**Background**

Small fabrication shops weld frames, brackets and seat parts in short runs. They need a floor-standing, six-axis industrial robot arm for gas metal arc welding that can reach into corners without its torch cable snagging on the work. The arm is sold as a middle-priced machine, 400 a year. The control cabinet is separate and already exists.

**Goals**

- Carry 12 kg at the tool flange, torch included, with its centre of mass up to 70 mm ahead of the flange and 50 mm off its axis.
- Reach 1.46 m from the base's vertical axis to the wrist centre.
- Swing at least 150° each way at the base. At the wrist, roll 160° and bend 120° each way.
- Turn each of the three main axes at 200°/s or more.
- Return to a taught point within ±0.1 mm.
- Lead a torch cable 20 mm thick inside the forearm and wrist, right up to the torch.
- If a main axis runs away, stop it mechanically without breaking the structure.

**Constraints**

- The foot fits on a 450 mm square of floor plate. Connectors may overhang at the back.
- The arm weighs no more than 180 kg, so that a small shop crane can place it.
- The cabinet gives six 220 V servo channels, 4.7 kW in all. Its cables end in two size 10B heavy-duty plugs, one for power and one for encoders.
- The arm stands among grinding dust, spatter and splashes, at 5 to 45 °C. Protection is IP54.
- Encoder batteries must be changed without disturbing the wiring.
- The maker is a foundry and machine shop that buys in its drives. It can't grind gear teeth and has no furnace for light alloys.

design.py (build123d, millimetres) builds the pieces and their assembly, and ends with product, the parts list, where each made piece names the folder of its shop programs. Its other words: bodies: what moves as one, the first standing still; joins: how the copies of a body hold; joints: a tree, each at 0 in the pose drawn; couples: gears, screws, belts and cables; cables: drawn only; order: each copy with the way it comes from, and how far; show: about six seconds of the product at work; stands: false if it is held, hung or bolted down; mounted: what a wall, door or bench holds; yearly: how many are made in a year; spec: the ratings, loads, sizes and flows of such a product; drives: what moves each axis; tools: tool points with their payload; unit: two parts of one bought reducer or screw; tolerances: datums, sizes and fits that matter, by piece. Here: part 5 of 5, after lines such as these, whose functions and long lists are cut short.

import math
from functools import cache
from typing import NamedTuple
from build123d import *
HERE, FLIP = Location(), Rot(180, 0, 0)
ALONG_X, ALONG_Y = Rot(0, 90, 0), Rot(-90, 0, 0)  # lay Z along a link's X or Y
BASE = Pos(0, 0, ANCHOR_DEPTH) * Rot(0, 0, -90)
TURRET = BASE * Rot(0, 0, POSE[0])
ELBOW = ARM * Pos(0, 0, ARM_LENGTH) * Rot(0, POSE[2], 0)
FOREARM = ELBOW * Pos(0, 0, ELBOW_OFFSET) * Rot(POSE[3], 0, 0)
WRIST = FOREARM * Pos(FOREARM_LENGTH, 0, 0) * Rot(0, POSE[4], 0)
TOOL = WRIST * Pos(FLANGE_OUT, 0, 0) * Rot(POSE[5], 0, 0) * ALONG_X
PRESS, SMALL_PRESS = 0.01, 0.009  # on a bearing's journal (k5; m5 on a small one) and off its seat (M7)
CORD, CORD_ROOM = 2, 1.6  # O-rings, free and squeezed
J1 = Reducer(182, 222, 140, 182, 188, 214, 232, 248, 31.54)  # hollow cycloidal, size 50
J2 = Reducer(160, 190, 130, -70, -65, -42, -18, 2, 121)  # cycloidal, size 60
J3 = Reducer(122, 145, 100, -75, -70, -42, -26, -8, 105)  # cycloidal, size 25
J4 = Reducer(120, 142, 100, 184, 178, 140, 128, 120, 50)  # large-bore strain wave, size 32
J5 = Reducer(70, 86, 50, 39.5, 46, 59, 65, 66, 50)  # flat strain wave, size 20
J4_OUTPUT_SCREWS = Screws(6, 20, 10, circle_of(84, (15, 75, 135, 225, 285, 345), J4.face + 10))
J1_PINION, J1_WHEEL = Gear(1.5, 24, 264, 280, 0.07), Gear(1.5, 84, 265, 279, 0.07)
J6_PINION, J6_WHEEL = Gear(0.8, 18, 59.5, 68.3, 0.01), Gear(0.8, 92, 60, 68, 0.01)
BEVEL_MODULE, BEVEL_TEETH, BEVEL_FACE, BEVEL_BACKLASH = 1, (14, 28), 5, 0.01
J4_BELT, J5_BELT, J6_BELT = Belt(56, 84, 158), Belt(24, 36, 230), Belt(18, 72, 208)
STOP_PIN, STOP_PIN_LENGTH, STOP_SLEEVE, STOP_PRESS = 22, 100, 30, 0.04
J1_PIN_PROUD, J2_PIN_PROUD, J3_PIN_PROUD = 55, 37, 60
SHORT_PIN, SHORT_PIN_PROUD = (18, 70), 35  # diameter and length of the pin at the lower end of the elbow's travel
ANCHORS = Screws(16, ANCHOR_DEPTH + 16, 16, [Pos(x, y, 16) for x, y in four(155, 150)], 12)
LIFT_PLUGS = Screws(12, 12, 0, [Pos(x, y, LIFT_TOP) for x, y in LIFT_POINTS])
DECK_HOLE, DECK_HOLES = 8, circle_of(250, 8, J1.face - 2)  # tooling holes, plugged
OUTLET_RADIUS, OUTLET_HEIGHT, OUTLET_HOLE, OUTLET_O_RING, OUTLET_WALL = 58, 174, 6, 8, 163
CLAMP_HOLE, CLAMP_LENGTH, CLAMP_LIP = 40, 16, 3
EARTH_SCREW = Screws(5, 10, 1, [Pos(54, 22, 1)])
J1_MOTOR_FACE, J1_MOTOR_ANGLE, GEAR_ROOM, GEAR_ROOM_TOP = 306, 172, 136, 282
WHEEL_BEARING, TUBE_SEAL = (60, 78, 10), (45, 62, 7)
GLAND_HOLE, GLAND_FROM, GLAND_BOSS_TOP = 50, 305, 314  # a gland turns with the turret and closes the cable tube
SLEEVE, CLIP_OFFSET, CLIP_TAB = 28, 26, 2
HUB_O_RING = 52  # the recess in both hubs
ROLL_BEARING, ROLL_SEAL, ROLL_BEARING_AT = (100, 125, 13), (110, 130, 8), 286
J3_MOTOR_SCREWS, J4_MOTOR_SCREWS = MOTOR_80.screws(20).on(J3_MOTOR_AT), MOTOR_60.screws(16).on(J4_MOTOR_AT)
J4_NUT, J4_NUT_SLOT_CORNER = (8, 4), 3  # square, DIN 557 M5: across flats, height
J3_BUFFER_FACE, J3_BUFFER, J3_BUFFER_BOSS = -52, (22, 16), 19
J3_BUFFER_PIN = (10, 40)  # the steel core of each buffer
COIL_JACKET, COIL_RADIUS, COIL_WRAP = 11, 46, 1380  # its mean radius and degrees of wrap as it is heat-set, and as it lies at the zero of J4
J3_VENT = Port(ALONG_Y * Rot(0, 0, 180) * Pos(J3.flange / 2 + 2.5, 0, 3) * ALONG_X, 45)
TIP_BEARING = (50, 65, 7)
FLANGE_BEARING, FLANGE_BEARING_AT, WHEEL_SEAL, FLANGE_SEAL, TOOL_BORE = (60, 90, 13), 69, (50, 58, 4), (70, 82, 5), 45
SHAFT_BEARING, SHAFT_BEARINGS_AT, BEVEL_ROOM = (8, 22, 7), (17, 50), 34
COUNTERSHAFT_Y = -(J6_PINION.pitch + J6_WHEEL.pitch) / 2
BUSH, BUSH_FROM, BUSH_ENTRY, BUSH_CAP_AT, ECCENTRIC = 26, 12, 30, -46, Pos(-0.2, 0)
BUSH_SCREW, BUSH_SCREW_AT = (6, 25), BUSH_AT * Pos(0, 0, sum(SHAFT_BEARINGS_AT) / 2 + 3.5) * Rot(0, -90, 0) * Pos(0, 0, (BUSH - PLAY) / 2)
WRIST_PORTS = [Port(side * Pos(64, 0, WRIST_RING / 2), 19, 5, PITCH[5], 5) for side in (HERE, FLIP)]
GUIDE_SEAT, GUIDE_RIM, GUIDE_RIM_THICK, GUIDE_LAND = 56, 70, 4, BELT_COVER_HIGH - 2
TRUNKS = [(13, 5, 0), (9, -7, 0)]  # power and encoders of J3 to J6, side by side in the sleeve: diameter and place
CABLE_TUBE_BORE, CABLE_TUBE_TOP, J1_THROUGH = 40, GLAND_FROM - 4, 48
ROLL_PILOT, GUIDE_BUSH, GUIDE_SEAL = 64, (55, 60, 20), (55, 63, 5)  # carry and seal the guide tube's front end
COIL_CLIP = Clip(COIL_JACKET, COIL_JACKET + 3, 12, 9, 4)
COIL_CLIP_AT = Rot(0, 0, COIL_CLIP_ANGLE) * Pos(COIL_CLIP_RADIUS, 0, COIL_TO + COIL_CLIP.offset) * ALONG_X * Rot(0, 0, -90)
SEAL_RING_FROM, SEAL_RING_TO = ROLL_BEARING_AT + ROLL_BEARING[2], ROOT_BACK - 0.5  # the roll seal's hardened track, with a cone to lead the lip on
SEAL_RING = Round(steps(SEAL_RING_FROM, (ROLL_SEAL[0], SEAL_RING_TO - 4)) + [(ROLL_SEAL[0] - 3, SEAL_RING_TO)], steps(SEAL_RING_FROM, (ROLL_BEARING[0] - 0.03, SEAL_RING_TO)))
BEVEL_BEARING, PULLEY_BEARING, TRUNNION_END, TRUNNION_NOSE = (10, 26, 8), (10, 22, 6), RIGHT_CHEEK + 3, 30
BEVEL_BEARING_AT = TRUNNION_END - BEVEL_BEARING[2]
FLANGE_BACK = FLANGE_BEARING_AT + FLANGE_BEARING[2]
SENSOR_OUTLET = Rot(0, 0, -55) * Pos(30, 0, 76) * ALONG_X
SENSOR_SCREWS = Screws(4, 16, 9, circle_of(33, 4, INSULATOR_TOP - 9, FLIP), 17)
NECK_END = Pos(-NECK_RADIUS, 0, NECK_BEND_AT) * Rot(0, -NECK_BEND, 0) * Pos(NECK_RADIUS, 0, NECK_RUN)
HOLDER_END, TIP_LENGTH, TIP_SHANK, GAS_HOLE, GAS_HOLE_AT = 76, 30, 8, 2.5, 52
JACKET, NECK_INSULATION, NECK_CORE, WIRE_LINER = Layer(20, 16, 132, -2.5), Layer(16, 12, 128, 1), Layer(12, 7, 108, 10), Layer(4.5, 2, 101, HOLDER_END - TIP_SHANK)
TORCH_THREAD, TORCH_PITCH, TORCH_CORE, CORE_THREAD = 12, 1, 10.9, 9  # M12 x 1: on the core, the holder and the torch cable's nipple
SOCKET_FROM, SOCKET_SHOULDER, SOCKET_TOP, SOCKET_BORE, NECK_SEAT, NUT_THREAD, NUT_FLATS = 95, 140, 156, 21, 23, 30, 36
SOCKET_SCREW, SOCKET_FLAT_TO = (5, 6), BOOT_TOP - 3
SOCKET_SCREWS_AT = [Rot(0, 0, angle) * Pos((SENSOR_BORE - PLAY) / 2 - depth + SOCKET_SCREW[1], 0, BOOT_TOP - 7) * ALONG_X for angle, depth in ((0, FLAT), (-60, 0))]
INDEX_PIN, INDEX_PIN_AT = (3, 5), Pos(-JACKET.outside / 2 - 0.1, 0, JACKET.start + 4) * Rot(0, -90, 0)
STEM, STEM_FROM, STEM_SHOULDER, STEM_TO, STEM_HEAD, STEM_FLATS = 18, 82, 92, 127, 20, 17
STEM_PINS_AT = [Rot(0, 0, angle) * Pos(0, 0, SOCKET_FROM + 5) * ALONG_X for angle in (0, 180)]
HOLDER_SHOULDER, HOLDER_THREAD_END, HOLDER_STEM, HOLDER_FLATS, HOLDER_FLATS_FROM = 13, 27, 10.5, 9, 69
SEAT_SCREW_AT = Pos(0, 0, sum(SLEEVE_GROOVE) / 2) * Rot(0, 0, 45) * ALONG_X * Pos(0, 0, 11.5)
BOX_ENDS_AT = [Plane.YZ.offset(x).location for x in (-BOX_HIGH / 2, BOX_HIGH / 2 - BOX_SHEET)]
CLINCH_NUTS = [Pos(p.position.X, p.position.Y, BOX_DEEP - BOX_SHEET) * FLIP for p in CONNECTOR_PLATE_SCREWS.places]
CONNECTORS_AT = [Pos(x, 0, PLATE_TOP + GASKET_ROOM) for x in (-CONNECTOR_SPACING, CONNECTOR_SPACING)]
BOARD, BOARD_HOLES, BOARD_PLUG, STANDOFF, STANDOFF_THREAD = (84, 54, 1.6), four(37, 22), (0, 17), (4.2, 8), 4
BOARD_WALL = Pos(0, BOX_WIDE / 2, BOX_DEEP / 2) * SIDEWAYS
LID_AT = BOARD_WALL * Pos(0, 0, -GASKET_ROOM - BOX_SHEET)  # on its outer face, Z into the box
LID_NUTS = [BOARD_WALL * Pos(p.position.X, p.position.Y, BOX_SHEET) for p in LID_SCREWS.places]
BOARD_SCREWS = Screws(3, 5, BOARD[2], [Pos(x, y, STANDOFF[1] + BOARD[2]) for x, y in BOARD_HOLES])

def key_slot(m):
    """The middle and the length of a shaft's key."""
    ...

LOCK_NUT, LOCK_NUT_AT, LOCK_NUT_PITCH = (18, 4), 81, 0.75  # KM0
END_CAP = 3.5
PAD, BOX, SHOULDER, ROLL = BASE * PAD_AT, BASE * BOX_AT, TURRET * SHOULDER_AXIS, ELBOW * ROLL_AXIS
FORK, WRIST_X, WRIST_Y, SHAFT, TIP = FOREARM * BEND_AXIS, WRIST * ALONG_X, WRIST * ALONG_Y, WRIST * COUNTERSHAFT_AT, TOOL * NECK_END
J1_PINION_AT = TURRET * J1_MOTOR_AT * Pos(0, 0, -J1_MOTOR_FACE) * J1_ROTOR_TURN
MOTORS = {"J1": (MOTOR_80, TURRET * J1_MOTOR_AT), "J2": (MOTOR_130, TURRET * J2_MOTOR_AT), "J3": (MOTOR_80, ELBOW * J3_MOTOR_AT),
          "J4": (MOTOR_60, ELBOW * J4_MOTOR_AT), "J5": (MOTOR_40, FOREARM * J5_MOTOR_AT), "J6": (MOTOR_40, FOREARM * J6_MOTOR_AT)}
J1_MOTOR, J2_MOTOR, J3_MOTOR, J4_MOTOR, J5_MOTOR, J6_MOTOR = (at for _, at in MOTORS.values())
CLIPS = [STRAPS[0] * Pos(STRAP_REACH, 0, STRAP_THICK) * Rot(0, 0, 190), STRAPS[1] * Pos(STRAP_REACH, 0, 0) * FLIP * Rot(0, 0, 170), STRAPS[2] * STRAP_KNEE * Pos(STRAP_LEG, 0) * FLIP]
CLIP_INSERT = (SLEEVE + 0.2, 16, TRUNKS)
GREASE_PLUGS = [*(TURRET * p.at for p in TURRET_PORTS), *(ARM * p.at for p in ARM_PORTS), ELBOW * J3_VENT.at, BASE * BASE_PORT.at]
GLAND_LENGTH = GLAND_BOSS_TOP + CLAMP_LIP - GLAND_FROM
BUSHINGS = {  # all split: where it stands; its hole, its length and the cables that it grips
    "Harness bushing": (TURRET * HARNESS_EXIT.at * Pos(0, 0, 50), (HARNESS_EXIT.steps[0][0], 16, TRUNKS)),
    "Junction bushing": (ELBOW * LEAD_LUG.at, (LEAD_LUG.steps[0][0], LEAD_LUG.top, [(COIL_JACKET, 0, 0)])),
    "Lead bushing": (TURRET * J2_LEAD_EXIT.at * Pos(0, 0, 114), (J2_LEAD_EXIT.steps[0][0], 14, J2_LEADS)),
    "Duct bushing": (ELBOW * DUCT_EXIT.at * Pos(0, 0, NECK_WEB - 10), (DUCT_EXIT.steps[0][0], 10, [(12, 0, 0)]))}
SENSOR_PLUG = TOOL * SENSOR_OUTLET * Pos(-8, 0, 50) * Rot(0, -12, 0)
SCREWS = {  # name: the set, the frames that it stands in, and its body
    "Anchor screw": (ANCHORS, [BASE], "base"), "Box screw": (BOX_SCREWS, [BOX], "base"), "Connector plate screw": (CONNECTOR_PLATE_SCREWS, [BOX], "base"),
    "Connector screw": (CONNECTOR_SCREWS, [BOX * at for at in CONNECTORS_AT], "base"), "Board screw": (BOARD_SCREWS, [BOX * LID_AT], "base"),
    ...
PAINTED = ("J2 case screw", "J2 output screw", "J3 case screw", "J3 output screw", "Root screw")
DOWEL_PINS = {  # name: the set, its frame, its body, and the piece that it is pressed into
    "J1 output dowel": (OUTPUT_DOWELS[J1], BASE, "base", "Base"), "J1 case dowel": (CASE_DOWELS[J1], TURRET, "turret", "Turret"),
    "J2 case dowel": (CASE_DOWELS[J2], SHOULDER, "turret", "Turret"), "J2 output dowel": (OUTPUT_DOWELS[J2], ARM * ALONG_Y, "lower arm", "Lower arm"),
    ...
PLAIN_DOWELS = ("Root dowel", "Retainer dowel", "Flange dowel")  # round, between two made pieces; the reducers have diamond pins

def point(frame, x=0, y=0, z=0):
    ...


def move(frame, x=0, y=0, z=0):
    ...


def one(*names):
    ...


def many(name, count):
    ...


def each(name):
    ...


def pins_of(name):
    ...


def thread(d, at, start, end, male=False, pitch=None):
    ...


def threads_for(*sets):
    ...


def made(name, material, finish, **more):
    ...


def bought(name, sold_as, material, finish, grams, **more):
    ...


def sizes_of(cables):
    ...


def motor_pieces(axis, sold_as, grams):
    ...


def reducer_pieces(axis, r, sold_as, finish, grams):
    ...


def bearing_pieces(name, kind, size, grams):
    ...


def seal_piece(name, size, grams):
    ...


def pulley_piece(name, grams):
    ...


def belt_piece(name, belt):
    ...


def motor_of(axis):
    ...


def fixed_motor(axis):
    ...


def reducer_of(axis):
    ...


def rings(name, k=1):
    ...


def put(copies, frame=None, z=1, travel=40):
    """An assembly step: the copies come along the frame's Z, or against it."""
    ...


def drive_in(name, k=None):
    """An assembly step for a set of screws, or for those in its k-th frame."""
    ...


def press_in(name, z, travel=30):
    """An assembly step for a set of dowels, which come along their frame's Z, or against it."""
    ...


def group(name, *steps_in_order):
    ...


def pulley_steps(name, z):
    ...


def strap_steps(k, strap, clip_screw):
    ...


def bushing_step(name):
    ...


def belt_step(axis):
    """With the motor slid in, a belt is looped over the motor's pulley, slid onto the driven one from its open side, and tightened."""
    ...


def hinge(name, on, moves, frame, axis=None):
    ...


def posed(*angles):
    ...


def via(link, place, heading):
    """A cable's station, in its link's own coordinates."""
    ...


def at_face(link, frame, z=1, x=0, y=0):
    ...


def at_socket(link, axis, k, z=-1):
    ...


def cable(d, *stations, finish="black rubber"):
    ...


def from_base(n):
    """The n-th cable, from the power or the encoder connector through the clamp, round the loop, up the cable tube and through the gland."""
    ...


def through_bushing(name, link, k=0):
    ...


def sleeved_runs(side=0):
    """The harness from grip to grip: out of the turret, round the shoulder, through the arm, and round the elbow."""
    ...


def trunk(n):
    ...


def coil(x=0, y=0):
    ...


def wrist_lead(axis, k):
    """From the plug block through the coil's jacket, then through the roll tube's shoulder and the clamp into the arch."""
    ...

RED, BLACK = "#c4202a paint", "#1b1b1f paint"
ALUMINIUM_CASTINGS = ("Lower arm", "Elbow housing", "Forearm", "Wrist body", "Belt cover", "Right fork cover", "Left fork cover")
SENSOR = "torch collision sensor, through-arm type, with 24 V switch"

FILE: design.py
TURNED_THREADS = {
    "Neck socket": [thread(NUT_THREAD, HERE, SOCKET_SHOULDER + 3, SOCKET_TOP, True, 1.5)], "Neck nut": [thread(NUT_THREAD, HERE, SOCKET_SHOULDER + 2, SOCKET_TOP + 1, pitch=1.5)],
    "Power stem": [thread(TORCH_THREAD, HERE, STEM_FROM, STEM_SHOULDER - 1.5, pitch=TORCH_PITCH)],
    "Neck core": [thread(TORCH_THREAD, NECK_END, NECK_CORE.beyond, NECK_CORE.beyond - CORE_THREAD, True, TORCH_PITCH)],
    "Tip holder": [thread(TORCH_THREAD, HERE, 2, NECK_CORE.beyond - 1.5, pitch=TORCH_PITCH), thread(TORCH_THREAD, HERE, HOLDER_SHOULDER + 2, HOLDER_THREAD_END, True, TORCH_PITCH)],
    "Nozzle seat": [thread(20, HERE, 32, 40, True, 1)], "Nozzle": [thread(20, HERE, 30, 41, pitch=1)]}

bodies = {
    "base": one("Base"),
    "turret": [*one("Turret", "J1 reducer case", "J1 case O-ring", "Centre bearing outer ring", "Cable tube seal", "J1 motor O-ring", "J2 reducer case", "J2 case O-ring",
                    "J2 motor O-ring", "Harness strap", "Harness clip", "Clip insert", "Harness bushing", "Lead bushing", "Tube gland", "Stop dog"),
               *many("Grease plug", 3), *fixed_motor("J1"), *fixed_motor("J2")],
    "j1 centre gear": one("J1 reducer input", "Centre gear", "Centre bearing inner ring"),
    "j1 rotor": one("J1 motor rotor", "J1 key", "Pinion", "Pinion washer"),
    "j2 rotor": one("J2 motor rotor", "J2 key", "J2 reducer input"),
    "lower arm": [*one("Lower arm", "J2 reducer output", "J3 reducer output"), "Harness strap-2", *many("Harness clip", 3)[1:], *many("Clip insert", 3)[1:], *many("Grease plug", 5)[3:],
                  *many("Hub O-ring", 2), "Stop pin-2", *one("Elbow strap", "J2 buffer", "J3 stop pin", "Short stop pin")],
    "elbow": [*one("Elbow housing", "J3 reducer case", "J3 case O-ring", "J3 motor O-ring", "J4 reducer case", "J4 belt", "Roll bearing outer ring", "Roll seal", "Belt cover",
                   "Guide tube", "Guide O-ring", "Junction cover", "Plug block", "Lead box", "Duct bushing", "Belt gasket", "Junction gasket", "Inlet grommet", "Blind grommet",
                   "Trunk clamp", "Junction bushing"), "Grease plug-6",
              *many("J4 motor nut", 4), *many("J3 buffer", 2), *many("J3 buffer pin", 2), *fixed_motor("J3"), *fixed_motor("J4")],
    "j3 rotor": one("J3 motor rotor", "J3 key", "J3 reducer input"),
    "j4 rotor": [*one("J4 motor rotor", "J4 motor pulley"), "Set screw-1"],
    "j4 wave generator": [*one("J4 reducer input", "J4 driven pulley"), "Set screw-2"],
    "forearm": [*one("Forearm", "J4 reducer output", "Roll tube", "Roll bearing inner ring", "J5 belt", "J6 belt", "J5 reducer case", "Fork bearing outer ring", "Right fork cover",
                     "Left fork cover", "Lead clamp", "Coil guard", "Coil clip", "Seal ring", "Guide bush", "Guide seal", "Gauge plug"), *many("Fork gasket", 2),
                *many("Motor plate", 2), *many("Wrist disc", 2), *fixed_motor("J5"), *fixed_motor("J6")],
    "j5 rotor": [*one("J5 motor rotor", "J5 motor pulley"), "Set screw-3"],
    "j5 wave generator": [*one("J5 reducer input", "J5 driven pulley"), "Set screw-4"],
    "j6 rotor": [*one("J6 motor rotor", "J6 motor pulley"), "Set screw-5"],
    "wrist": [*one("Wrist body", "J5 reducer output", "End cap", "Trunnion", "Fork bearing inner ring", "Bevel bearing outer ring", "Pulley bearing outer ring", "Eccentric bush",
                   "Bush screw", "Bush cap", "Gear seal", "Flange bearing outer ring", "Bearing retainer", "Retainer O-ring", "Flange seal"),
              *many("Wrist grease plug", 2), *many("Shaft bearing outer ring", 2)],
    "j6 bevel shaft": one("Bevel pinion", "Pinion shim", "Bevel bearing inner ring", "Bevel spacer", "Pulley bearing inner ring", "J6 driven pulley", "Lock nut"),
    "j6 countershaft": [*one("Countershaft", "Bevel wheel", "Wheel shim", "Shaft washer", "Spacer"), *many("Shaft bearing inner ring", 2)],
    "tool": [*one("Tool flange", "Output gear", "Flange bearing inner ring", "Tool dowel", "Torch insulator", "Sensor base", "Sensor ring", "Sensor body", "Sensor nose", "Neck socket",
                  "Index pin", "Stem bush", "Power stem", "Contact band", "Stem O-ring", "Neck core", "Neck insulation", "Gooseneck", "Wire liner", "Neck collar", "Neck nut", "Neck ring",
                  "Tip holder", "Neck sleeve", "Nozzle seat", "Seat screw", "Contact tip", "Nozzle"), *many("Socket screw", 2), *many("Stem pin", 2)]}
for screw_name, (_, _, body_name) in SCREWS.items():
    bodies[body_name] += each(screw_name)
for dowel_name, (_, _, body_name, _) in DOWEL_PINS.items():
    bodies[body_name] += pins_of(dowel_name)

turret_unit = group(
    "turret unit", put("Turret"), put("Stop dog", TURRET, -1), press_in("J1 case dowel", -1), press_in("J2 case dowel", -1, 80),
    put("Cable tube seal", TURRET, -1, 80), put("J1 case O-ring", TURRET, -1),
    group("J1 gearing", put(reducer_of("J1")), put("Centre gear", TURRET), drive_in("Centre gear screw"), put(rings("Centre bearing"), TURRET)),
    put("@J1 gearing", TURRET, -1, 80), drive_in("J1 case screw"),
    group("cable tube", put("Cable tube"), put("Tube liner", TURRET, 1, 145), put("Cable tube O-ring", TURRET, 1, 135)), put("@cable tube", TURRET, -1, 145), drive_in("Cable tube screw"),
    put(many("Grease plug", 2), TURRET, 1, 200), put(["Grease plug-3"], GREASE_PLUGS[2], 1, 200), put("Tube gland", TURRET, 1, 200),
    bushing_step("Harness bushing"), bushing_step("Lead bushing"))
elbow_unit = group(
    "elbow unit", put("Elbow housing"), press_in("J3 case dowel", -1), press_in("J4 case dowel", -1, 60),
    put("J3 case O-ring", J3_MOTOR, -1), put(reducer_of("J3"), J3_MOTOR, -1, 60), drive_in("J3 case screw"), put("J3 motor O-ring", J3_MOTOR),
    group("J3 motor", put(motor_of("J3")), put("J3 key", J3_MOTOR * ALONG_X, 1, 15)), put("@J3 motor", J3_MOTOR, 1, 70), drive_in("J3 motor screw"), drive_in("J3 input screw"),
    put(many("J3 buffer pin", 2), J3_MOTOR, -1, 30), put(many("J3 buffer", 2), J3_MOTOR, -1, 20),
    group("roll unit", put(reducer_of("J4")), press_in("J4 output dowel", 1),
          group("roll tube", put("Roll tube"), put("Guide bush", ROLL), put("Guide seal", ROLL)), put("@roll tube", ROLL), *[
        {"put": [name], "path": [move(ROLL, z=28), move(FOREARM * ALONG_X, 0.7 * place.position.X, 0.7 * place.position.Y)]}
        for name, place in zip(each("J4 output screw"), J4_OUTPUT_SCREWS.places)],
          {"put": one("Coil guard"), "in_place": "opened"}, put("Coil clip", FOREARM * ALONG_X * COIL_CLIP_AT), drive_in("Coil clip screw")),
    put("@roll unit", ROLL, -1, 220), drive_in("J4 case screw"), put(rings("Roll bearing"), ROLL), put("Seal ring", ROLL), put("Roll seal", ROLL),
    put(motor_of("J4"), ROLL, 1, 40), drive_in("J4 motor screw"), put(many("J4 motor nut", 4), ROLL, -1), *pulley_steps("J4 motor pulley", -1), *pulley_steps("J4 driven pulley", -1),
    belt_step("J4"), put("Belt gasket", ROLL, -1), put("Belt cover", ROLL, -1), drive_in("Belt cover screw"),
    group("guide", put("Guide tube"), put("Guide O-ring", ROLL, 1, 250)), put("@guide", ROLL, -1, 260), drive_in("Guide screw"),
    put(["Grease plug-6"], GREASE_PLUGS[5], 1, 12), bushing_step("Duct bushing"), bushing_step("Junction bushing"), put("Lead box", J3_MOTOR, 1, 60), drive_in("Lead box screw"))
wrist_unit = group(
    "wrist unit", put("Wrist body"), press_in("Retainer dowel", 1), put("Gear seal", WRIST_X),
    group("flange unit", put("Output gear"), put(rings("Flange bearing"), WRIST_X),
          group("flange", put("Tool flange"), press_in("Flange dowel", -1), put("Tool dowel", TOOL)), put("@flange", WRIST_X), drive_in("Flange screw")),
    put("@flange unit", WRIST_X), put("Retainer O-ring", WRIST_X), group("retainer", put("Bearing retainer"), put("Flange seal", WRIST_X)), put("@retainer", WRIST_X), drive_in("Retainer screw"),
    *(put([f"Wrist grease plug-{k + 1}"], WRIST * p.at, 1, 12) for k, p in enumerate(WRIST_PORTS)))
# Both cartridges of the J6 train are built up on the bench, each bearing pressed on by its inner ring, and then only slid into the wrist.
countershaft_cartridge = group(
    "countershaft", put("Countershaft"), put(rings("Shaft bearing", 2), SHAFT, -1, 55), put("Spacer", SHAFT, -1, 50), put(rings("Shaft bearing"), SHAFT, -1, 30),
    put("Eccentric bush", SHAFT, -1, 60), put("Wheel shim", SHAFT, -1), put("Bevel wheel", SHAFT, -1), put("Shaft washer", SHAFT, -1), drive_in("Shaft screw"))

bevel_cartridge = group(
    "bevel cartridge", put("Bevel pinion"), put("Pinion shim", FORK, -1), put(rings("Bevel bearing"), FORK, -1), put("Bevel spacer", FORK, -1),
    group("trunnion", put("Trunnion"), put(rings("Fork bearing"), FORK, -1)), put("@trunnion", FORK, -1), put(rings("Pulley bearing"), FORK, -1))
wrist_steps = [
    wrist_unit, put("@wrist unit", WRIST_X, 1, 130), group("J5 reducer", put(reducer_of("J5")), press_in("J5 case dowel", -1), press_in("J5 output dowel", -1)),
    put("@J5 reducer", FORK, 1, 50), drive_in("J5 case screw"), {**drive_in("J5 output screw"), "travel": 120},
    countershaft_cartridge, {"put": ["@countershaft"], "path": [move(WRIST, x=-130), move(FOREARM, z=-90)]}, put("Bush screw", WRIST * BUSH_SCREW_AT, 1, 45),
    {"put": one("Bush cap"), "path": [move(WRIST, x=-22), move(FOREARM, z=-90)]}, {"put": one("End cap"), "path": [move(WRIST, y=10), move(FOREARM, z=-90)]},
    bevel_cartridge, put("@bevel cartridge", FORK, -1), drive_in("Trunnion screw"), put("Gauge plug", FORK, -1)]
forearm_unit = group(
    "forearm unit", put("Forearm"), press_in("Root dowel", -1), put("Lead clamp", ROLL, -1), *wrist_steps,
    *(step for k, axis in enumerate(("J5", "J6")) for step in (
        group(f"{axis} motor", put(motor_of(axis)), put([f"Motor plate-{k + 1}"], MOTORS[axis][1], -1), drive_in(f"{axis} motor screw")),
        put(f"@{axis} motor", MOTORS[axis][1], -1, 130), drive_in(f"{axis} plate screw"), *pulley_steps(f"{axis} motor pulley", 1), *pulley_steps(f"{axis} driven pulley", 1),
        belt_step(axis))),
    put(["Fork gasket-1"], FORK, -1), put(["Fork gasket-2"], FORK), put("Right fork cover", FORK, -1), drive_in("Right cover screw"), put("Left fork cover", FORK), drive_in("Left cover screw"), put(["Wrist disc-1"], FORK, -1), put(["Wrist disc-2"], FORK))
torch_steps = [
    group("torch mount", put(one("Sensor base", "Sensor ring", "Sensor body", "Sensor nose")), put("Torch insulator", TOOL, -1), drive_in("Sensor screw")),
    put("@torch mount", TOOL), {**drive_in("Tool screw"), "travel": 130},
    group("socket", put("Neck socket"), put("Index pin", TOOL * INDEX_PIN_AT, 1, 10), put("Stem bush", TOOL, -1),
          group("stem", put("Power stem"), put("Contact band", TOOL), put("Stem O-ring", TOOL)), put("@stem", TOOL, -1),
          *(put([f"Stem pin-{k + 1}"], TOOL * at, 1, 10) for k, at in enumerate(STEM_PINS_AT))),
    put("@socket", TOOL, 1, 50), *(put([f"Socket screw-{k + 1}"], TOOL * at, 1, 10) for k, at in enumerate(SOCKET_SCREWS_AT)),
    group("neck", group("jacket", put("Gooseneck"), put("Neck collar", TOOL, -1)), put("@jacket"),
          *({"put": one(name), "along": f"{guide}-1"} for name, guide in (
              ("Neck insulation", "Gooseneck"), ("Neck core", "Neck insulation"), ("Neck nut", "Gooseneck"), ("Neck ring", "Gooseneck")))),
    put("@neck", TOOL, 1, 60), drive_in("Nut screw"), put("Tip holder", TIP), {"put": one("Wire liner"), "in_place": "threaded"},
    put("Neck sleeve", TIP, 1, 90), put("Nozzle seat", TIP, 1, 70), put("Seat screw", TIP * SEAT_SCREW_AT, 1, 6), put("Contact tip", TIP), put("Nozzle", TIP, 1, 80)]
box_unit = group(
    "box unit", put("Connector box"), put(["Box end-1"], BOX * BOX_ENDS_AT[0], -1), put(["Box end-2"], BOX * BOX_ENDS_AT[1]),
    put(many("Clinch nut", 4), BOX, -1, 100), put(many("Clinch nut", 8)[4:], BOX * BOARD_WALL, 1, 12), put("Clamp bar", BOX, -1, 15), put("Cable clamp", BOX, 1, 100),
    put("Plate gasket", BOX), put("Connector plate", BOX), drive_in("Connector plate screw"),
    put(many("Connector gasket", 2), BOX), put(one("Power connector", "Encoder connector"), BOX), drive_in("Connector screw"))
lid_unit = group("lid unit", put("Battery lid"), put(many("Standoff", 4), BOX * LID_AT, -1, 12), put("Battery board", BOX * LID_AT, 1, 20), drive_in("Board screw"))

product = {
    "name": "Six-axis hollow-wrist arc welding robot",
    "yearly": 400,
    "pieces": {
        **made("Base", "cast iron", BLACK), **made("Turret", "ductile iron", RED),
        # The aluminium castings go out to be heat-treated to T6 between foundry and mill; the shop has no furnace for A356, so their routes don't list it
        **{name: entry for casting in ALUMINIUM_CASTINGS for name, entry in made(casting, "aluminium A356", RED).items()},
        **made("Junction cover", "aluminium A356", BLACK), **made("Connector box", "steel DC01", BLACK), **made("Connector plate", "mild steel S235", BLACK),
        **made("Bottom plate", "steel DC01", BLACK), **made("Battery board", "FR4", "green plastic"), **made("Harness strap", "mild steel S235", RED), **made("Motor plate", "mild steel S235", "zinc steel"),
        **{name: entry for cover in ("Fork", "Belt", "Junction", "Plate", "Bottom", "Box", "Lid") for name, entry in made(f"{cover} gasket", "rubber NBR", "black rubber").items()},
        **made("Elbow strap", "mild steel S235", RED), **made("Clamp bar", "mild steel S235", BLACK), **made("Battery lid", "steel DC01", BLACK),
        **made("Box end", "steel DC01", BLACK), **made("Tube liner", "acetal (POM)", "black plastic"), **made("Stop pin", "structural steel S355", "blackened steel"),
        **made("J3 stop pin", "structural steel S355", "blackened steel", folder="stop_pin"), **made("Short stop pin", "structural steel S355", "blackened steel"), **made("Stem pin", "phenolic laminate", "#242426 plastic"),
        **made("Stop dog", "alloy steel 42CrMo4", "blackened steel"), **made("Seal ring", "bearing steel 100Cr6", "ground steel"), **made("Eccentric bush", "steel C45", "blackened steel"),
        **made("Bevel spacer", "free-cutting steel 11SMnPb30", "blackened steel"), **made("Coil guard", "acetal (POM)", "black plastic", flexible=True),
        **made("Cable tube", "steel C45", "blackened steel"), **made("Pinion washer", "steel C45", "blackened steel"), **made("Roll tube", "aluminium 7075-T6", "aluminium"),
        **{name: entry for gear in ("Centre gear", "Pinion", "Countershaft", "Output gear") for name, entry in made(gear, "case-hardening steel 16MnCr5", "ground steel").items()},
        **made("Guide tube", "aluminium 6061-T6", "black anodised"), **made("Spacer", "free-cutting steel 11SMnPb30", "blackened steel"),
        **made("Trunnion", "alloy steel 42CrMo4", "blackened steel"), **made("Tool flange", "stainless steel 303", "stainless steel"),
        **made("Bearing retainer", "stainless steel 303", "stainless steel"), **made("Wrist disc", "ABS", "#2c2c2e plastic"), **made("Torch insulator", "phenolic laminate", "#242426 plastic"),
        **made("Neck socket", "brass C360", "nickel", threads=TURNED_THREADS["Neck socket"]), **made("Neck nut", "brass C360", "brass", threads=TURNED_THREADS["Neck nut"]),
        **made("Stem bush", "phenolic laminate", "#242426 plastic"), **made("Power stem", "brass C360", "brass", threads=TURNED_THREADS["Power stem"]),
        **made("Gooseneck", "stainless steel 304", "stainless steel"), **made("Neck core", "copper", "copper", threads=TURNED_THREADS["Neck core"]), **made("Neck collar", "brass C360", "brass"),
        **made("Tip holder", "brass C360", "brass", threads=TURNED_THREADS["Tip holder"]),
        **made("Nozzle seat", "brass C360", "brass", threads=TURNED_THREADS["Nozzle seat"]), **made("Nozzle", "copper", "chrome", threads=TURNED_THREADS["Nozzle"]),

        **motor_pieces("J1", "AC servo motor, 80 frame, 220 V 1 kW, 3.2 N m, with 24 V brake, absolute encoder and oil seal", 3600),
        **motor_pieces("J2", "AC servo motor, 130 frame, 220 V 2 kW, 6.4 N m, with 24 V brake, absolute encoder and oil seal", 9500),
        **motor_pieces("J3", "AC servo motor, 80 frame, 220 V 1 kW, 3.2 N m, with 24 V brake, absolute encoder and oil seal", 3600),
        **motor_pieces("J4", "AC servo motor, 60 frame, 220 V 400 W, 1.3 N m, with 24 V brake and absolute encoder", 1600),
        **motor_pieces("J5", "AC servo motor, 40 frame, 220 V 150 W, 0.48 N m, with 24 V brake and absolute encoder", 700),
        **motor_pieces("J6", "AC servo motor, 40 frame, 220 V 150 W, 0.48 N m, with 24 V brake and absolute encoder", 700),
        **reducer_pieces("J1", J1, "hollow cycloidal reducer with main bearings and a grease hole in its output, size 50, 31.54 to 1, 490 N m", "grey steel", (6900, 6500, 1200)),
        **reducer_pieces("J2", J2, "cycloidal reducer with main bearings, size 60, 121 to 1, 600 N m", RED, (4200, 6000, 400)),
        **reducer_pieces("J3", J3, "cycloidal reducer with main bearings, size 25, 105 to 1, 245 N m", RED, (2000, 2600, 150)),
        **reducer_pieces("J4", J4, "strain wave reducer, large-bore unit 32, 50 to 1, 71 N m, bore 56", "grey steel", (1700, 1300, 600)),
        **reducer_pieces("J5", J5, "strain wave reducer, flat unit 20 with input shaft, 50 to 1, 25 N m", "grey steel", (420, 250, 60)),
        **bearing_pieces("Centre bearing", "ball bearing 61812,", WHEEL_BEARING, 105), **bearing_pieces("Roll bearing", "ball bearing 61820-2RS,", ROLL_BEARING, 310),
        **bearing_pieces("Fork bearing", "ball bearing 61810-2RS,", TIP_BEARING, 52), **bearing_pieces("Flange bearing", "crossed roller bearing", FLANGE_BEARING, 300),
        **bearing_pieces("Shaft bearing", "ball bearing 608,", SHAFT_BEARING, 12), **bearing_pieces("Bevel bearing", "ball bearing 6000,", BEVEL_BEARING, 19),
        **bearing_pieces("Pulley bearing", "ball bearing 61900-2RS,", PULLEY_BEARING, 10), **seal_piece("Guide seal", GUIDE_SEAL, 7),
        **bought("Guide bush", "plain bush %d x %d x %d, dry-running polymer" % GUIDE_BUSH, "acetal (POM)", "grey plastic", 13),
        **seal_piece("Cable tube seal", TUBE_SEAL, 20), **seal_piece("Roll seal", ROLL_SEAL, 55), **seal_piece("Gear seal", WHEEL_SEAL, 8), **seal_piece("Flange seal", FLANGE_SEAL, 13),
        **{name: bought(name, f"sealing end cap {hole} x {END_CAP}, NBR on steel", "rubber NBR", RED, 5)[name] for name, hole in (("End cap", BEVEL_ROOM), ("Bush cap", BUSH_ENTRY))},
        **{f"{axis} case O-ring": {"bought": f"ORING {r.body - 2 * CORD}x{CORD}"} for axis, r in (("J1", J1), ("J2", J2), ("J3", J3))},
        **{f"{axis} motor O-ring": {"bought": f"ORING {MOTORS[axis][0].pilot}x{CORD}"} for axis in ("J1", "J2", "J3")},
        **{f"{axis} key": bought(axis, f"parallel key DIN 6885 A 6 x 6 x {key_slot(MOTORS[axis][0])[1]}", "steel C45", "bright steel", 8)[axis] for axis in ("J1", "J2", "J3")},
        **pulley_piece("J4 motor pulley", 70), **pulley_piece("J4 driven pulley", 75), **pulley_piece("J5 motor pulley", 13), **pulley_piece("J5 driven pulley", 28),
        **pulley_piece("J6 motor pulley", 8), **pulley_piece("J6 driven pulley", 100),
        **belt_piece("J4 belt", J4_BELT), **belt_piece("J5 belt", J5_BELT), **belt_piece("J6 belt", J6_BELT),
        **bought("Bevel pinion", f"bevel pinion shaft, module 1, {BEVEL_TEETH[0]} teeth, hardened, lapped with its wheel", "alloy steel", "ground steel", 20,
                 threads=[thread(BEVEL_BEARING[0], HERE, LOCK_NUT_AT + COUNTERSHAFT_Y + LOCK_NUT[1], LOCK_NUT_AT + COUNTERSHAFT_Y - 1.5, True, LOCK_NUT_PITCH)]),
        **bought("Bevel wheel", f"bevel gear, module 1, {BEVEL_TEETH[1]} teeth, D-bore 8, hardened, lapped with its pinion", "alloy steel", "ground steel", 16),
        **bought("Pinion shim", "shim ring DIN 988 10 x 16, chosen from 0.3 to 0.7", "steel", "bright steel", 0.5),
        **bought("Wheel shim", "shim ring DIN 988 8 x 14, chosen from 0.3 to 0.7", "steel", "bright steel", 0.4),
        **bought("Shaft washer", "large washer ISO 7093 M4", "steel", "zinc steel", 0.8),
        **bought("Lock nut", "bearing lock nut KM0, M10 x 0.75", "steel", "bright steel", 4, threads=[thread(BEVEL_BEARING[0], HERE, 0, LOCK_NUT[1], pitch=LOCK_NUT_PITCH)]),
        **{name: {"bought": f"ISO2338 {d.size}x{d.length}"} if name in PLAIN_DOWELS else
           bought(name, f"diamond locating pin {d.size} x {d.length}, hardened and ground, with a press-fit shank", "alloy steel", "ground steel", round(0.005 * d.size ** 2 * d.length, 1))[name]
           for name, (d, *_) in DOWEL_PINS.items()},
        "J3 buffer pin": {"bought": "ISO2338 %dx%d" % J3_BUFFER_PIN},
        "Tool dowel": {"bought": "ISO2338 4x10"}, "Index pin": {"bought": "ISO2338 %dx%d" % INDEX_PIN}, "Set screw": {"bought": "ISO4026 M4x4"},
        "Clinch nut": {"bought": "CLINCH M4"}, "Seat screw": {"bought": "ISO4026 M4x4"},
        **bought("J4 motor nut", "square nut DIN 557 M5", "steel", "zinc steel", 1.3, threads=[thread(J4_MOTOR_SCREWS.size, HERE, 0, J4_NUT[1])]),
        "Bush screw": {"bought": "ISO4026 M%dx%d" % BUSH_SCREW, "finish": RED}, "Socket screw": {"bought": "ISO4026 M%dx%d" % SOCKET_SCREW, "finish": "brass"},
        **{name: {"bought": f"ORING {bore_d}x{CORD}"} for name, bore_d in (
            ("Guide O-ring", GUIDE_SEAT - 2 * CORD), ("Retainer O-ring", FLANGE_BEARING[1]), ("Stem O-ring", NECK_CORE.outside), ("Neck ring", JACKET.outside - 1),
            ("Outlet O-ring", OUTLET_O_RING))},
        "Cable tube O-ring": {"bought": f"ORING {J1_THROUGH - 2 * CORD}x{CORD}"}, "Hub O-ring": {"bought": f"ORING {HUB_O_RING - 2 * CORD}x{CORD}"},
        "Wrist grease plug": {"bought": "ISO4026 M5x5", "finish": RED},
        **bought("Grease plug", "taper screw plug DIN 906 M10 x 1", "steel", RED, 4, threads=[thread(J3_VENT.size, HERE, 0, -J3_VENT.plug, True, J3_VENT.pitch)]),
        **{name: bought(name, f"split rubber cable bushing {hole} x {length}, with holes of {sizes_of(cables)} mm", "rubber NBR", "black rubber", 6)[name]
           for name, (_, (hole, length, cables)) in BUSHINGS.items()},
        **bought("Inlet grommet", f"split cable entry grommet with holes of {sizes_of(TRUNKS)} mm, IP54", "rubber NBR", "black rubber", 8),
        **bought("Blind grommet", "blind cable entry grommet, IP54", "rubber NBR", "black rubber", 10),
        **bought("Clip insert", f"split rubber clamp insert {SLEEVE} x {CLIP_INSERT[1]} with holes of {sizes_of(TRUNKS)} mm", "rubber NBR", "black rubber", 8),
        **bought("Trunk clamp", f"twin cable clamp in two halves, for {sizes_of(TRUNKS)} mm, M4", "PA6-GF30 V0", "black plastic", 13),
        **bought("Lifting plug", "screw plug M12 with hexagon socket", "steel", "blackened steel", 17, threads=[thread(12, HERE, 0, -LIFT_PLUGS.length, True)]),
        **bought("Hole plug", "push-in blanking plug for an 8 mm hole", "rubber NBR", "black rubber", 0.5),
        **bought("Gauge plug", "push-in blanking plug for a 4 mm hole", "rubber NBR", "black rubber", 0.2),
        **{name: bought(name, f"polyurethane buffer sleeve for a {pin} mm pin, {outside} x {length}", "TPU", "black rubber", grams)[name] for name, pin, outside, length, grams in (
            ("J1 buffer", STOP_PIN, STOP_SLEEVE, J1_PIN_PROUD, 22), ("J2 buffer", STOP_PIN, STOP_SLEEVE, J2_PIN_PROUD, 15), ("J3 buffer", J3_BUFFER_PIN[0], *J3_BUFFER, 6))},
        **bought("Harness clip", "rubber-lined steel harness clamp for a 28 mm bundle, band 15 wide, M6", "steel", "black rubber", 18),
        **bought("Coil clip", f"rubber-lined steel cable clamp for {COIL_JACKET} mm, band {COIL_CLIP.width} wide, M{COIL_CLIP.screw}", "steel", "black rubber", 4),
        **bought("Cable clamp", f"split flanged cable gland insert {CLAMP_HOLE} x {CLAMP_LENGTH} with six holes", "rubber NBR", "black rubber", 17),
        **bought("Tube gland", f"split flanged cable gland insert {GLAND_HOLE} x {GLAND_LENGTH} with six holes, IP54", "rubber NBR", "black rubber", 26),
        **bought("Lead clamp", "split cable gland insert 13 x 20 x 12 with four holes", "rubber NBR", "black rubber", 3),
        **bought("Earth lug", "tubular cable lug for the protective earth, 4 mm2, M5", "copper", "tin", 3),
        **bought("Power connector", "supply inlet from the controller: heavy-duty bulkhead connector 10B, male insert, 42 pins and earth, 250 V 10 A a pole", "aluminium", "grey paint", 190),
        **bought("Encoder connector", "heavy-duty bulkhead connector 10B, female insert with coding pins, 42 sockets, screened, encoders", "aluminium", "grey paint", 190),
        **bought("Standoff", "blind self-clinching standoff M3x8, as PEM BSO-M3-8", "steel", "zinc steel", 0.6, threads=[thread(BOARD_SCREWS.size, HERE, STANDOFF[1], STANDOFF[1] - STANDOFF_THREAD)]),
        **bought("Connector gasket", "flange gasket for a bulkhead housing 10B", "rubber NBR", "black rubber", 2),
        **bought("Plug block", "terminal block of keyed plug connectors for J3 to J6, 250 V 16 A", "PA6-GF30 V0", "black plastic", 45),
        **bought("Lead box", "sealed terminal block of keyed plug connectors for J3 and J4, 250 V 16 A", "PA6-GF30 V0", "black plastic", 80),
        **bought("Sensor base", SENSOR, "aluminium", "#1e1e20 plastic", 110, threads=threads_for(SENSOR_SCREWS)), **bought("Sensor ring", SENSOR, "brass", "brass", 50),
        **bought("Sensor body", SENSOR, "aluminium", "aluminium", 220),
        **bought("Sensor nose", SENSOR, "aluminium", "#1e1e20 plastic", 45, threads=[thread(SOCKET_SCREW[0], at, 0, 1 - SOCKET_SCREW[1]) for at in SOCKET_SCREWS_AT]),
        **bought("Contact band", "louvred contact band for a 12 mm pin, silver-plated, 350 A", "phosphor bronze", "silver", 1, flexible=True),
        **bought("Neck insulation", "silicone-glass insulating sleeve 12 x 16, 250 deg C, cut to length", "silicone", "black rubber", 14),
        **bought("Wire liner", "MIG neck liner, steel spiral 2 x 4.5, for 1.2 mm wire, cut to length", "spring steel", "bright steel", 16, flexible=True),
        **bought("Neck sleeve", "MIG nozzle insulator M12 x 1, mica-silicone laminate, 500 deg C", "mica laminate", "#242426 plastic", 9,
                 threads=[thread(TORCH_THREAD, HERE, HOLDER_SHOULDER, HOLDER_THREAD_END + 3, pitch=TORCH_PITCH)]),
        **bought("Contact tip", "MIG contact tip M6, for 1.2 mm wire", "copper", "copper", 14, threads=[thread(6, HERE, HOLDER_END, HOLDER_END - TIP_SHANK, True)]),
        **{name: {"bought": f"ISO4762 M{s.size}x{s.length}", "finish": RED if name in PAINTED else "blackened steel"} for name, (s, _, _) in SCREWS.items()}},
    "bodies": bodies,
    "joins": [
        # Standoffs and nuts are clinched, and the plain dowels, the bush and the seals are oversize as sold; they are drawn at the size of their holes
        *([nut, "Connector box-1", "press"] for nut in many("Clinch nut", len(CLINCH_NUTS + LID_NUTS))),
        *([standoff, "Battery lid-1", "press"] for standoff in many("Standoff", len(BOARD_HOLES))),
        *([plug, "Base-1", "press"] for plug in many("Hole plug", len(DECK_HOLES))),
        *([pin, f"{piece}-1", "press"] for name, (*_, piece) in DOWEL_PINS.items() for pin in pins_of(name)),
        *([*one(a, b), "press"] for a, b in (
            ("Tube gland", "Turret"), ("Centre bearing inner ring", "Centre gear"), ("Cable tube seal", "Turret"), ("Roll bearing outer ring", "Elbow housing"),
            ("Roll bearing inner ring", "Roll tube"), ("Seal ring", "Roll tube"), ("Guide bush", "Roll tube"), ("Guide seal", "Roll tube"), ("Roll seal", "Elbow housing"),
            ("Tube liner", "Cable tube"), ("Cable clamp", "Clamp bar"), ("Fork bearing inner ring", "Trunnion"), ("Bevel bearing inner ring", "Bevel pinion"),
            ("Pulley bearing inner ring", "Bevel pinion"), ("End cap", "Wrist body"), ("Bush cap", "Wrist body"), ("Gear seal", "Wrist body"), ("Flange seal", "Bearing retainer"),
            ("Tool dowel", "Tool flange"), ("Index pin", "Neck socket"), ("Neck ring", "Gooseneck"), ("Stop pin", "Base"),
            ("J1 buffer", "Stop pin"), ("Stop dog", "Turret"), ("J3 stop pin", "Lower arm"), ("Short stop pin", "Lower arm"), ("Harness bushing", "Turret"), ("Lead bushing", "Turret"), ("Duct bushing", "Elbow housing"),
            ("Junction bushing", "Elbow housing"), ("Lead clamp", "Forearm"), ("Gauge plug", "Forearm"))),
        *(join for k in (1, 2) for join in ([f"J3 buffer pin-{k}", "Elbow housing-1", "press"], [f"J3 buffer-{k}", f"J3 buffer pin-{k}", "press"])),
        *([f"Clip insert-{k + 1}", f"Harness clip-{k + 1}", "clamp"] for k in range(len(CLIPS))),
        ["Stop pin-2", "Lower arm-1", "press"], ["J2 buffer-1", "Stop pin-2", "press"], *([ring, "Countershaft-1", "press"] for ring in many("Shaft bearing inner ring", 2)),
        *([part, "Connector box-1", "weld"] for part in (*many("Box end", 2), "Clamp bar-1")),
        ["Neck collar-1", "Gooseneck-1", "solder"],  # silver-brazed by torch, 28 long, before the insulation goes in
        ["Wrist disc-1", "Right fork cover-1", "glue"], ["Wrist disc-2", "Left fork cover-1", "glue"]],
    # Only their interference holds the stop pins and the seal ring, so these fits are drawn at mid size and held closer than the shop's usual band.
    "tolerances": {
        **{name: {"features": [{"at": [(STOP_PIN + STOP_PRESS) / 2, 0, -STOP_PIN_LENGTH / 2], "size": "js7"}]} for name in ("Stop pin", "J3 stop pin")},
        "Short stop pin": {"features": [{"at": [(SHORT_PIN[0] + STOP_PRESS) / 2, 0, -SHORT_PIN[1] / 2], "size": "js7"}]},
        "Roll tube": {"features": [{"at": [(ROLL_BEARING[0] + PRESS) / 2, 0, SEAL_RING_FROM], "size": "js6", "ra": 0.8}]},
        "Seal ring": {"features": [{"at": [SEAL_RING.inside[0][0] / 2, 0, (SEAL_RING_FROM + SEAL_RING_TO) / 2], "size": "JS6"}]}},
    "joints": [
        hinge("j1", "base", "turret", TURRET * Pos(0, 0, J1.flange_from), 0), hinge("j2", "turret", "lower arm", SHOULDER * Pos(0, 0, J2.flange_from), 1),
        hinge("j3", "lower arm", "elbow", ELBOW * ALONG_Y * Pos(0, 0, J3.flange_from), 2), hinge("j4", "elbow", "forearm", ROLL * Pos(0, 0, J4.skirt), 3),
        hinge("j5", "forearm", "wrist", FORK, 4), hinge("j6", "wrist", "tool", WRIST_X * Pos(0, 0, FLANGE_BACK), 5),
        hinge("j1 centre gear", "turret", "j1 centre gear", TURRET * Pos(0, 0, GEAR_ROOM_TOP)), hinge("j1 rotor", "turret", "j1 rotor", J1_MOTOR),
        hinge("j2 rotor", "turret", "j2 rotor", J2_MOTOR), hinge("j3 rotor", "elbow", "j3 rotor", J3_MOTOR),
        hinge("j4 wave generator", "elbow", "j4 wave generator", ROLL * Pos(0, 0, J4.flange_to)), hinge("j4 rotor", "elbow", "j4 rotor", J4_MOTOR),
        hinge("j5 wave generator", "forearm", "j5 wave generator", FORK * Pos(0, 0, J5.flange_from)), hinge("j5 rotor", "forearm", "j5 rotor", J5_MOTOR * FLIP),
        hinge("j6 countershaft", "wrist", "j6 countershaft", SHAFT * Pos(0, 0, SHAFT_BEARINGS_AT[1])),
        hinge("j6 bevel shaft", "wrist", "j6 bevel shaft", FORK * Pos(0, 0, BEVEL_BEARING_AT)), hinge("j6 rotor", "forearm", "j6 rotor", J6_MOTOR)],
    "couples": [
        *({"follows": follower, "drive": axis.lower(), "ratio": ratio, "between": one(f"{axis} reducer input", f"{axis} reducer output"), "unit": True} for axis, follower, ratio in (
            ("J1", "j1 centre gear", -J1.ratio), ("J2", "j2 rotor", J2.ratio), ("J3", "j3 rotor", -J3.ratio), ("J4", "j4 wave generator", -J4.ratio), ("J5", "j5 wave generator", -J5.ratio))),
        {"follows": "j1 rotor", "drive": "j1 centre gear", "ratio": -J1_WHEEL.teeth / J1_PINION.teeth, "between": one("Pinion", "Centre gear")},
        {"follows": "j6 countershaft", "drive": "j6", "ratio": -J6_WHEEL.teeth / J6_PINION.teeth, "between": one("Countershaft", "Output gear")},
        {"follows": "j6 bevel shaft", "drive": "j6 countershaft", "ratio": BEVEL_TEETH[1] / BEVEL_TEETH[0], "between": one("Bevel pinion", "Bevel wheel")},
        # The J6 belt passes the J5 axis, so the J6 motor also turns with J5, which the controller allows for
        *({"follows": f"{axis.lower()} rotor", "drive": driven, "between": one(f"{axis} motor pulley", f"{axis} driven pulley"), "belt": f"{axis} belt-1"}
          for axis, driven in (("J4", "j4 wave generator"), ("J5", "j5 wave generator"), ("J6", "j6 bevel shaft")))],

    "drives": [{"joint": axis.lower(), "by": motor_of(axis)[:2], "rated": rated, "peak": peak, "speed": speed, "brake": True, **({"with": "j5"} if axis == "J6" else {})}
               for axis, rated, peak, speed in (("J1", 280, 840, 230), ("J2", 600, 1500, 230), ("J3", 245, 612, 230), ("J4", 70, 200, 360), ("J5", 25, 56, 410), ("J6", 10, 28, 640))],
    "tools": [{"on": "Tool flange-1", "at": point(TOOL), "payload_kg": 12}],
    # Rails, all from the cabinet through the two connectors on the base. Its stop buttons take the power off all six drives and drop the brakes.
    #   220 V three-phase from six servo channels, peak 18 A (J1, J3, two poles a phase), 33 A (J2, four poles), 8 A (J4), 4 A (J5, J6), with earth to the base and to each
    #   motor's frame. The cabinet's breaker guards the supply, and each channel trips on its motor's overload.
    #   24 V 3 A from the safety board to the six spring brakes, in the motors' power cables.
    #   5 V 1 A and serial data to the six absolute encoders, in screened cables; 3.6 V 0.3 mA from the battery board keeps their turn counts.
    #   The power connector has pins and the encoder connector coded sockets, so that neither takes the other's cable.
    #   J1 and J2 have cables of their own from the base. J3 to J6 share a power and an encoder trunk, which run in the grey sleeves to the plug block,
    #   gripped on both sides of each joint and again ahead of the block;
    #   from there one branch goes through the duct to the lead box for J3 and J4, and four leads go round the roll tube in one spiral cable to J5 and J6.
    #   Every lead is plugged at its motor. At the base and at the plug block it ends in crimped contacts, which are clicked into their inserts after it has been threaded.
    #   The collision sensor's 24 V switch has its own lead, which plugs into the welding set's torch cable.
    #   That cable, which this robot doesn't carry, brings up to 350 A, gas and wire through the guide tube, the flange and the sensor, and is screwed into the power stem.
    #   The current goes on through contact band, core and holder to the tip, the gas through the core to the nozzle, and the wire through the liner.
    "cables": [
        *(cable(SLEEVE, *run, finish="#77736e fabric") for run in sleeved_runs()), trunk(0), trunk(1),
        cable(8, *from_base(2), via("turret", (8, 12, 372), (0.1, 0, 1)), at_socket("turret", "J1", 0)),
        cable(6, *from_base(3), via("turret", (20, 4, 410), (0, 0, 1)), at_socket("turret", "J1", 1)),
        cable(10, *from_base(4), via("turret", (9, 52, 350), (0.2, 1, -0.1)), *through_bushing("Lead bushing", "turret"), via("turret", (95, 182, 288), (1, 0, -0.1)), at_socket("turret", "J2", 0)),
        cable(6, *from_base(5), via("turret", (22, 52, 348), (0.1, 1, -0.1)), *through_bushing("Lead bushing", "turret", 1), via("turret", (105, 210, 294), (1, 0.1, -0.1)), at_socket("turret", "J2", 1)),
        cable(12, via("elbow", (216, -139, 182), (0, 1, 0)), via("elbow", (184, -72, 160), (-0.35, 0.7, -0.65)), *through_bushing("Duct bushing", "elbow"),
              via("elbow", (152, 28, 76), (-0.2, 0.2, -1))),
        cable(6, via("elbow", (120, 48, 56), (-1, 0.2, -0.3)), via("elbow", (82, 100, 14), (-0.5, 0.7, -0.4)), at_socket("elbow", "J3", 0)),
        cable(5, via("elbow", (120, 48, 68), (-1, 0.3, -0.2)), via("elbow", (84, 130, 16), (-0.3, 0.9, -0.3)), at_socket("elbow", "J3", 1)),
        cable(6, via("elbow", (130, 58, 68), (0, 1, 0)), via("elbow", (160, 126, 112), (0.7, 0.2, 0.7)), at_socket("elbow", "J4", 0)),
        cable(5, via("elbow", (132, 58, 56), (0, 1, 0)), via("elbow", (180, 136, 112), (0.8, 0.1, 0.6)), at_socket("elbow", "J4", 1)),
        *(wrist_lead(axis, k) for axis in ("J5", "J6") for k in (0, 1)),
        cable(4, at_face("base", PAD * EARTH_SCREW.places[0] * Pos(0, 17, 2) * ALONG_Y), at_face("base", BOX * Pos(52, 53, 22)), at_face("base", BOX * Pos(12, 33, 58) * Rot(0, -80, 0)),
              at_face("base", BOX * CONNECTORS_AT[0] * Pos(10, 24, -16)), finish="#9aa81e plastic"),
        cable(3, at_face("base", BOX * LID_AT * Pos(*BOARD_PLUG, STANDOFF[1] + 8)), at_face("base", BOX * Pos(30, 12, 66) * Rot(0, 90, 0)), at_face("base", BOX * Pos(58, -14, 42) * Rot(180, 0, 0)),
              at_face("base", BOX * Pos(44, 22, 26) * Rot(-90, 0, 0)), at_face("base", BOX * CONNECTORS_AT[1] * Pos(8, 24, -16))),  # with a loop, so that the lid comes off on it
        cable(4, at_face("tool", TOOL * SENSOR_OUTLET), at_face("tool", SENSOR_PLUG)),
        cable(8, at_face("tool", SENSOR_PLUG), at_face("tool", SENSOR_PLUG * Pos(0, 0, 24))),
        cable(COIL_JACKET, *coil(), finish="black plastic")],
    "order": [
        put("Base"), put("Stop pin", BASE, 1, 110), put("J1 buffer", BASE, 1, 60), press_in("J1 output dowel", 1, 80), put("Outlet O-ring", BASE, 1, 80), put(["Grease plug-7"], GREASE_PLUGS[6], 1, 14),
        put(many("Lifting plug", 4), BASE, 1, 15), put(many("Hole plug", len(DECK_HOLES)), BASE, 1, 80), turret_unit, put("@turret unit", BASE, 1, 90),
        drive_in("J1 output screw"), put("Bottom gasket", BASE, -1), put("Bottom plate", BASE, -1), drive_in("Bottom screw"),
        *({"put": [name], "path": [move(BASE, z=55), move(BASE, place.position.X, place.position.Y)]} for name, place in zip(each("Anchor screw"), ANCHORS.places)),
        put("Earth lug", BOX), drive_in("Earth screw"), put("Box gasket", BOX), box_unit, put("@box unit", BOX), drive_in("Box screw"),
        put("Lid gasket", BOX * LID_AT, -1), lid_unit, put("@lid unit", BOX * LID_AT, -1), drive_in("Lid screw"), put("J1 motor O-ring", TURRET, 1, 220),
        group("J1 motor", put(motor_of("J1")), put("J1 key", J1_PINION_AT * ALONG_X, 1, 15), put("Pinion", TURRET, -1), put("Pinion washer", TURRET, -1), drive_in("Pinion screw")),
        put("@J1 motor", TURRET, 1, 260), drive_in("J1 motor screw"), *strap_steps(0, "Harness strap-1", "Turret clip screw-1"), drive_in("Turret strap screw"),
        put("J2 case O-ring", SHOULDER, -1, 80), put(reducer_of("J2"), SHOULDER, -1, 100), drive_in("J2 case screw"), put("J2 motor O-ring", SHOULDER, 1, 90),
        group("J2 motor", put(motor_of("J2")), put("J2 key", J2_MOTOR * ALONG_X, 1, 15)), put("@J2 motor", SHOULDER, 1, 140), drive_in("J2 motor screw"), drive_in("J2 input screw"),
        group("arm unit", put("Lower arm"), put(many("Hub O-ring", 2), SHOULDER), press_in("J2 output dowel", 1), press_in("J3 output dowel", 1),
              put(["Stop pin-2"], SHOULDER, 1, 70), put("J2 buffer", SHOULDER, 1, 45), put("J3 stop pin", SHOULDER, 1, 45),
              put("Short stop pin", SHOULDER, 1, 45)),
        put("@arm unit", SHOULDER, -1), drive_in("J2 output screw"), elbow_unit, put("@elbow unit", SHOULDER), drive_in("J3 output screw"),
        put(many("Grease plug", 5)[3:], SHOULDER, -1, 120),
        *strap_steps(1, "Harness strap-2", "Arm clip screw-1"), drive_in("Arm strap screw", 0), *strap_steps(2, "Elbow strap-1", "Arm clip screw-2"), drive_in("Arm strap screw", 1),
        forearm_unit, put("@forearm unit", ROLL), {"put": each("Root screw"), "path": [move(FOREARM, x=45), move(FOREARM, z=-130)]},
        group("junction", put("Junction cover"), put(one("Inlet grommet", "Blind grommet"), SHOULDER), put("Plug block", SHOULDER), drive_in("Plug block screw"),
              put("Trunk clamp", SHOULDER), drive_in("Trunk clamp screw")),
        put("Junction gasket", SHOULDER, -1), put("@junction", SHOULDER, -1), drive_in("Junction cover screw"), *torch_steps],
    "show": [
        {"move": posed(-25, 10, 5, 0, 55, 0), "seconds": 2}, {"move": posed(-25, 32, 12, 30, 50, -45), "seconds": 0.8},
        {"move": posed(0, 22, 24, 0, 46, 0), "seconds": 1, "steady": True}, {"move": posed(25, 32, 12, -30, 50, 45), "seconds": 1, "steady": True},
        {"move": posed(110, -10, -10, 120, -70, 330), "seconds": 1.4}],
    "stands": False,
    "mounted": [*one("Base"), *each("Anchor screw")],
    "spec": {"grams": 152000, "volts": 220, "watts": 4700, "ip": 54}}
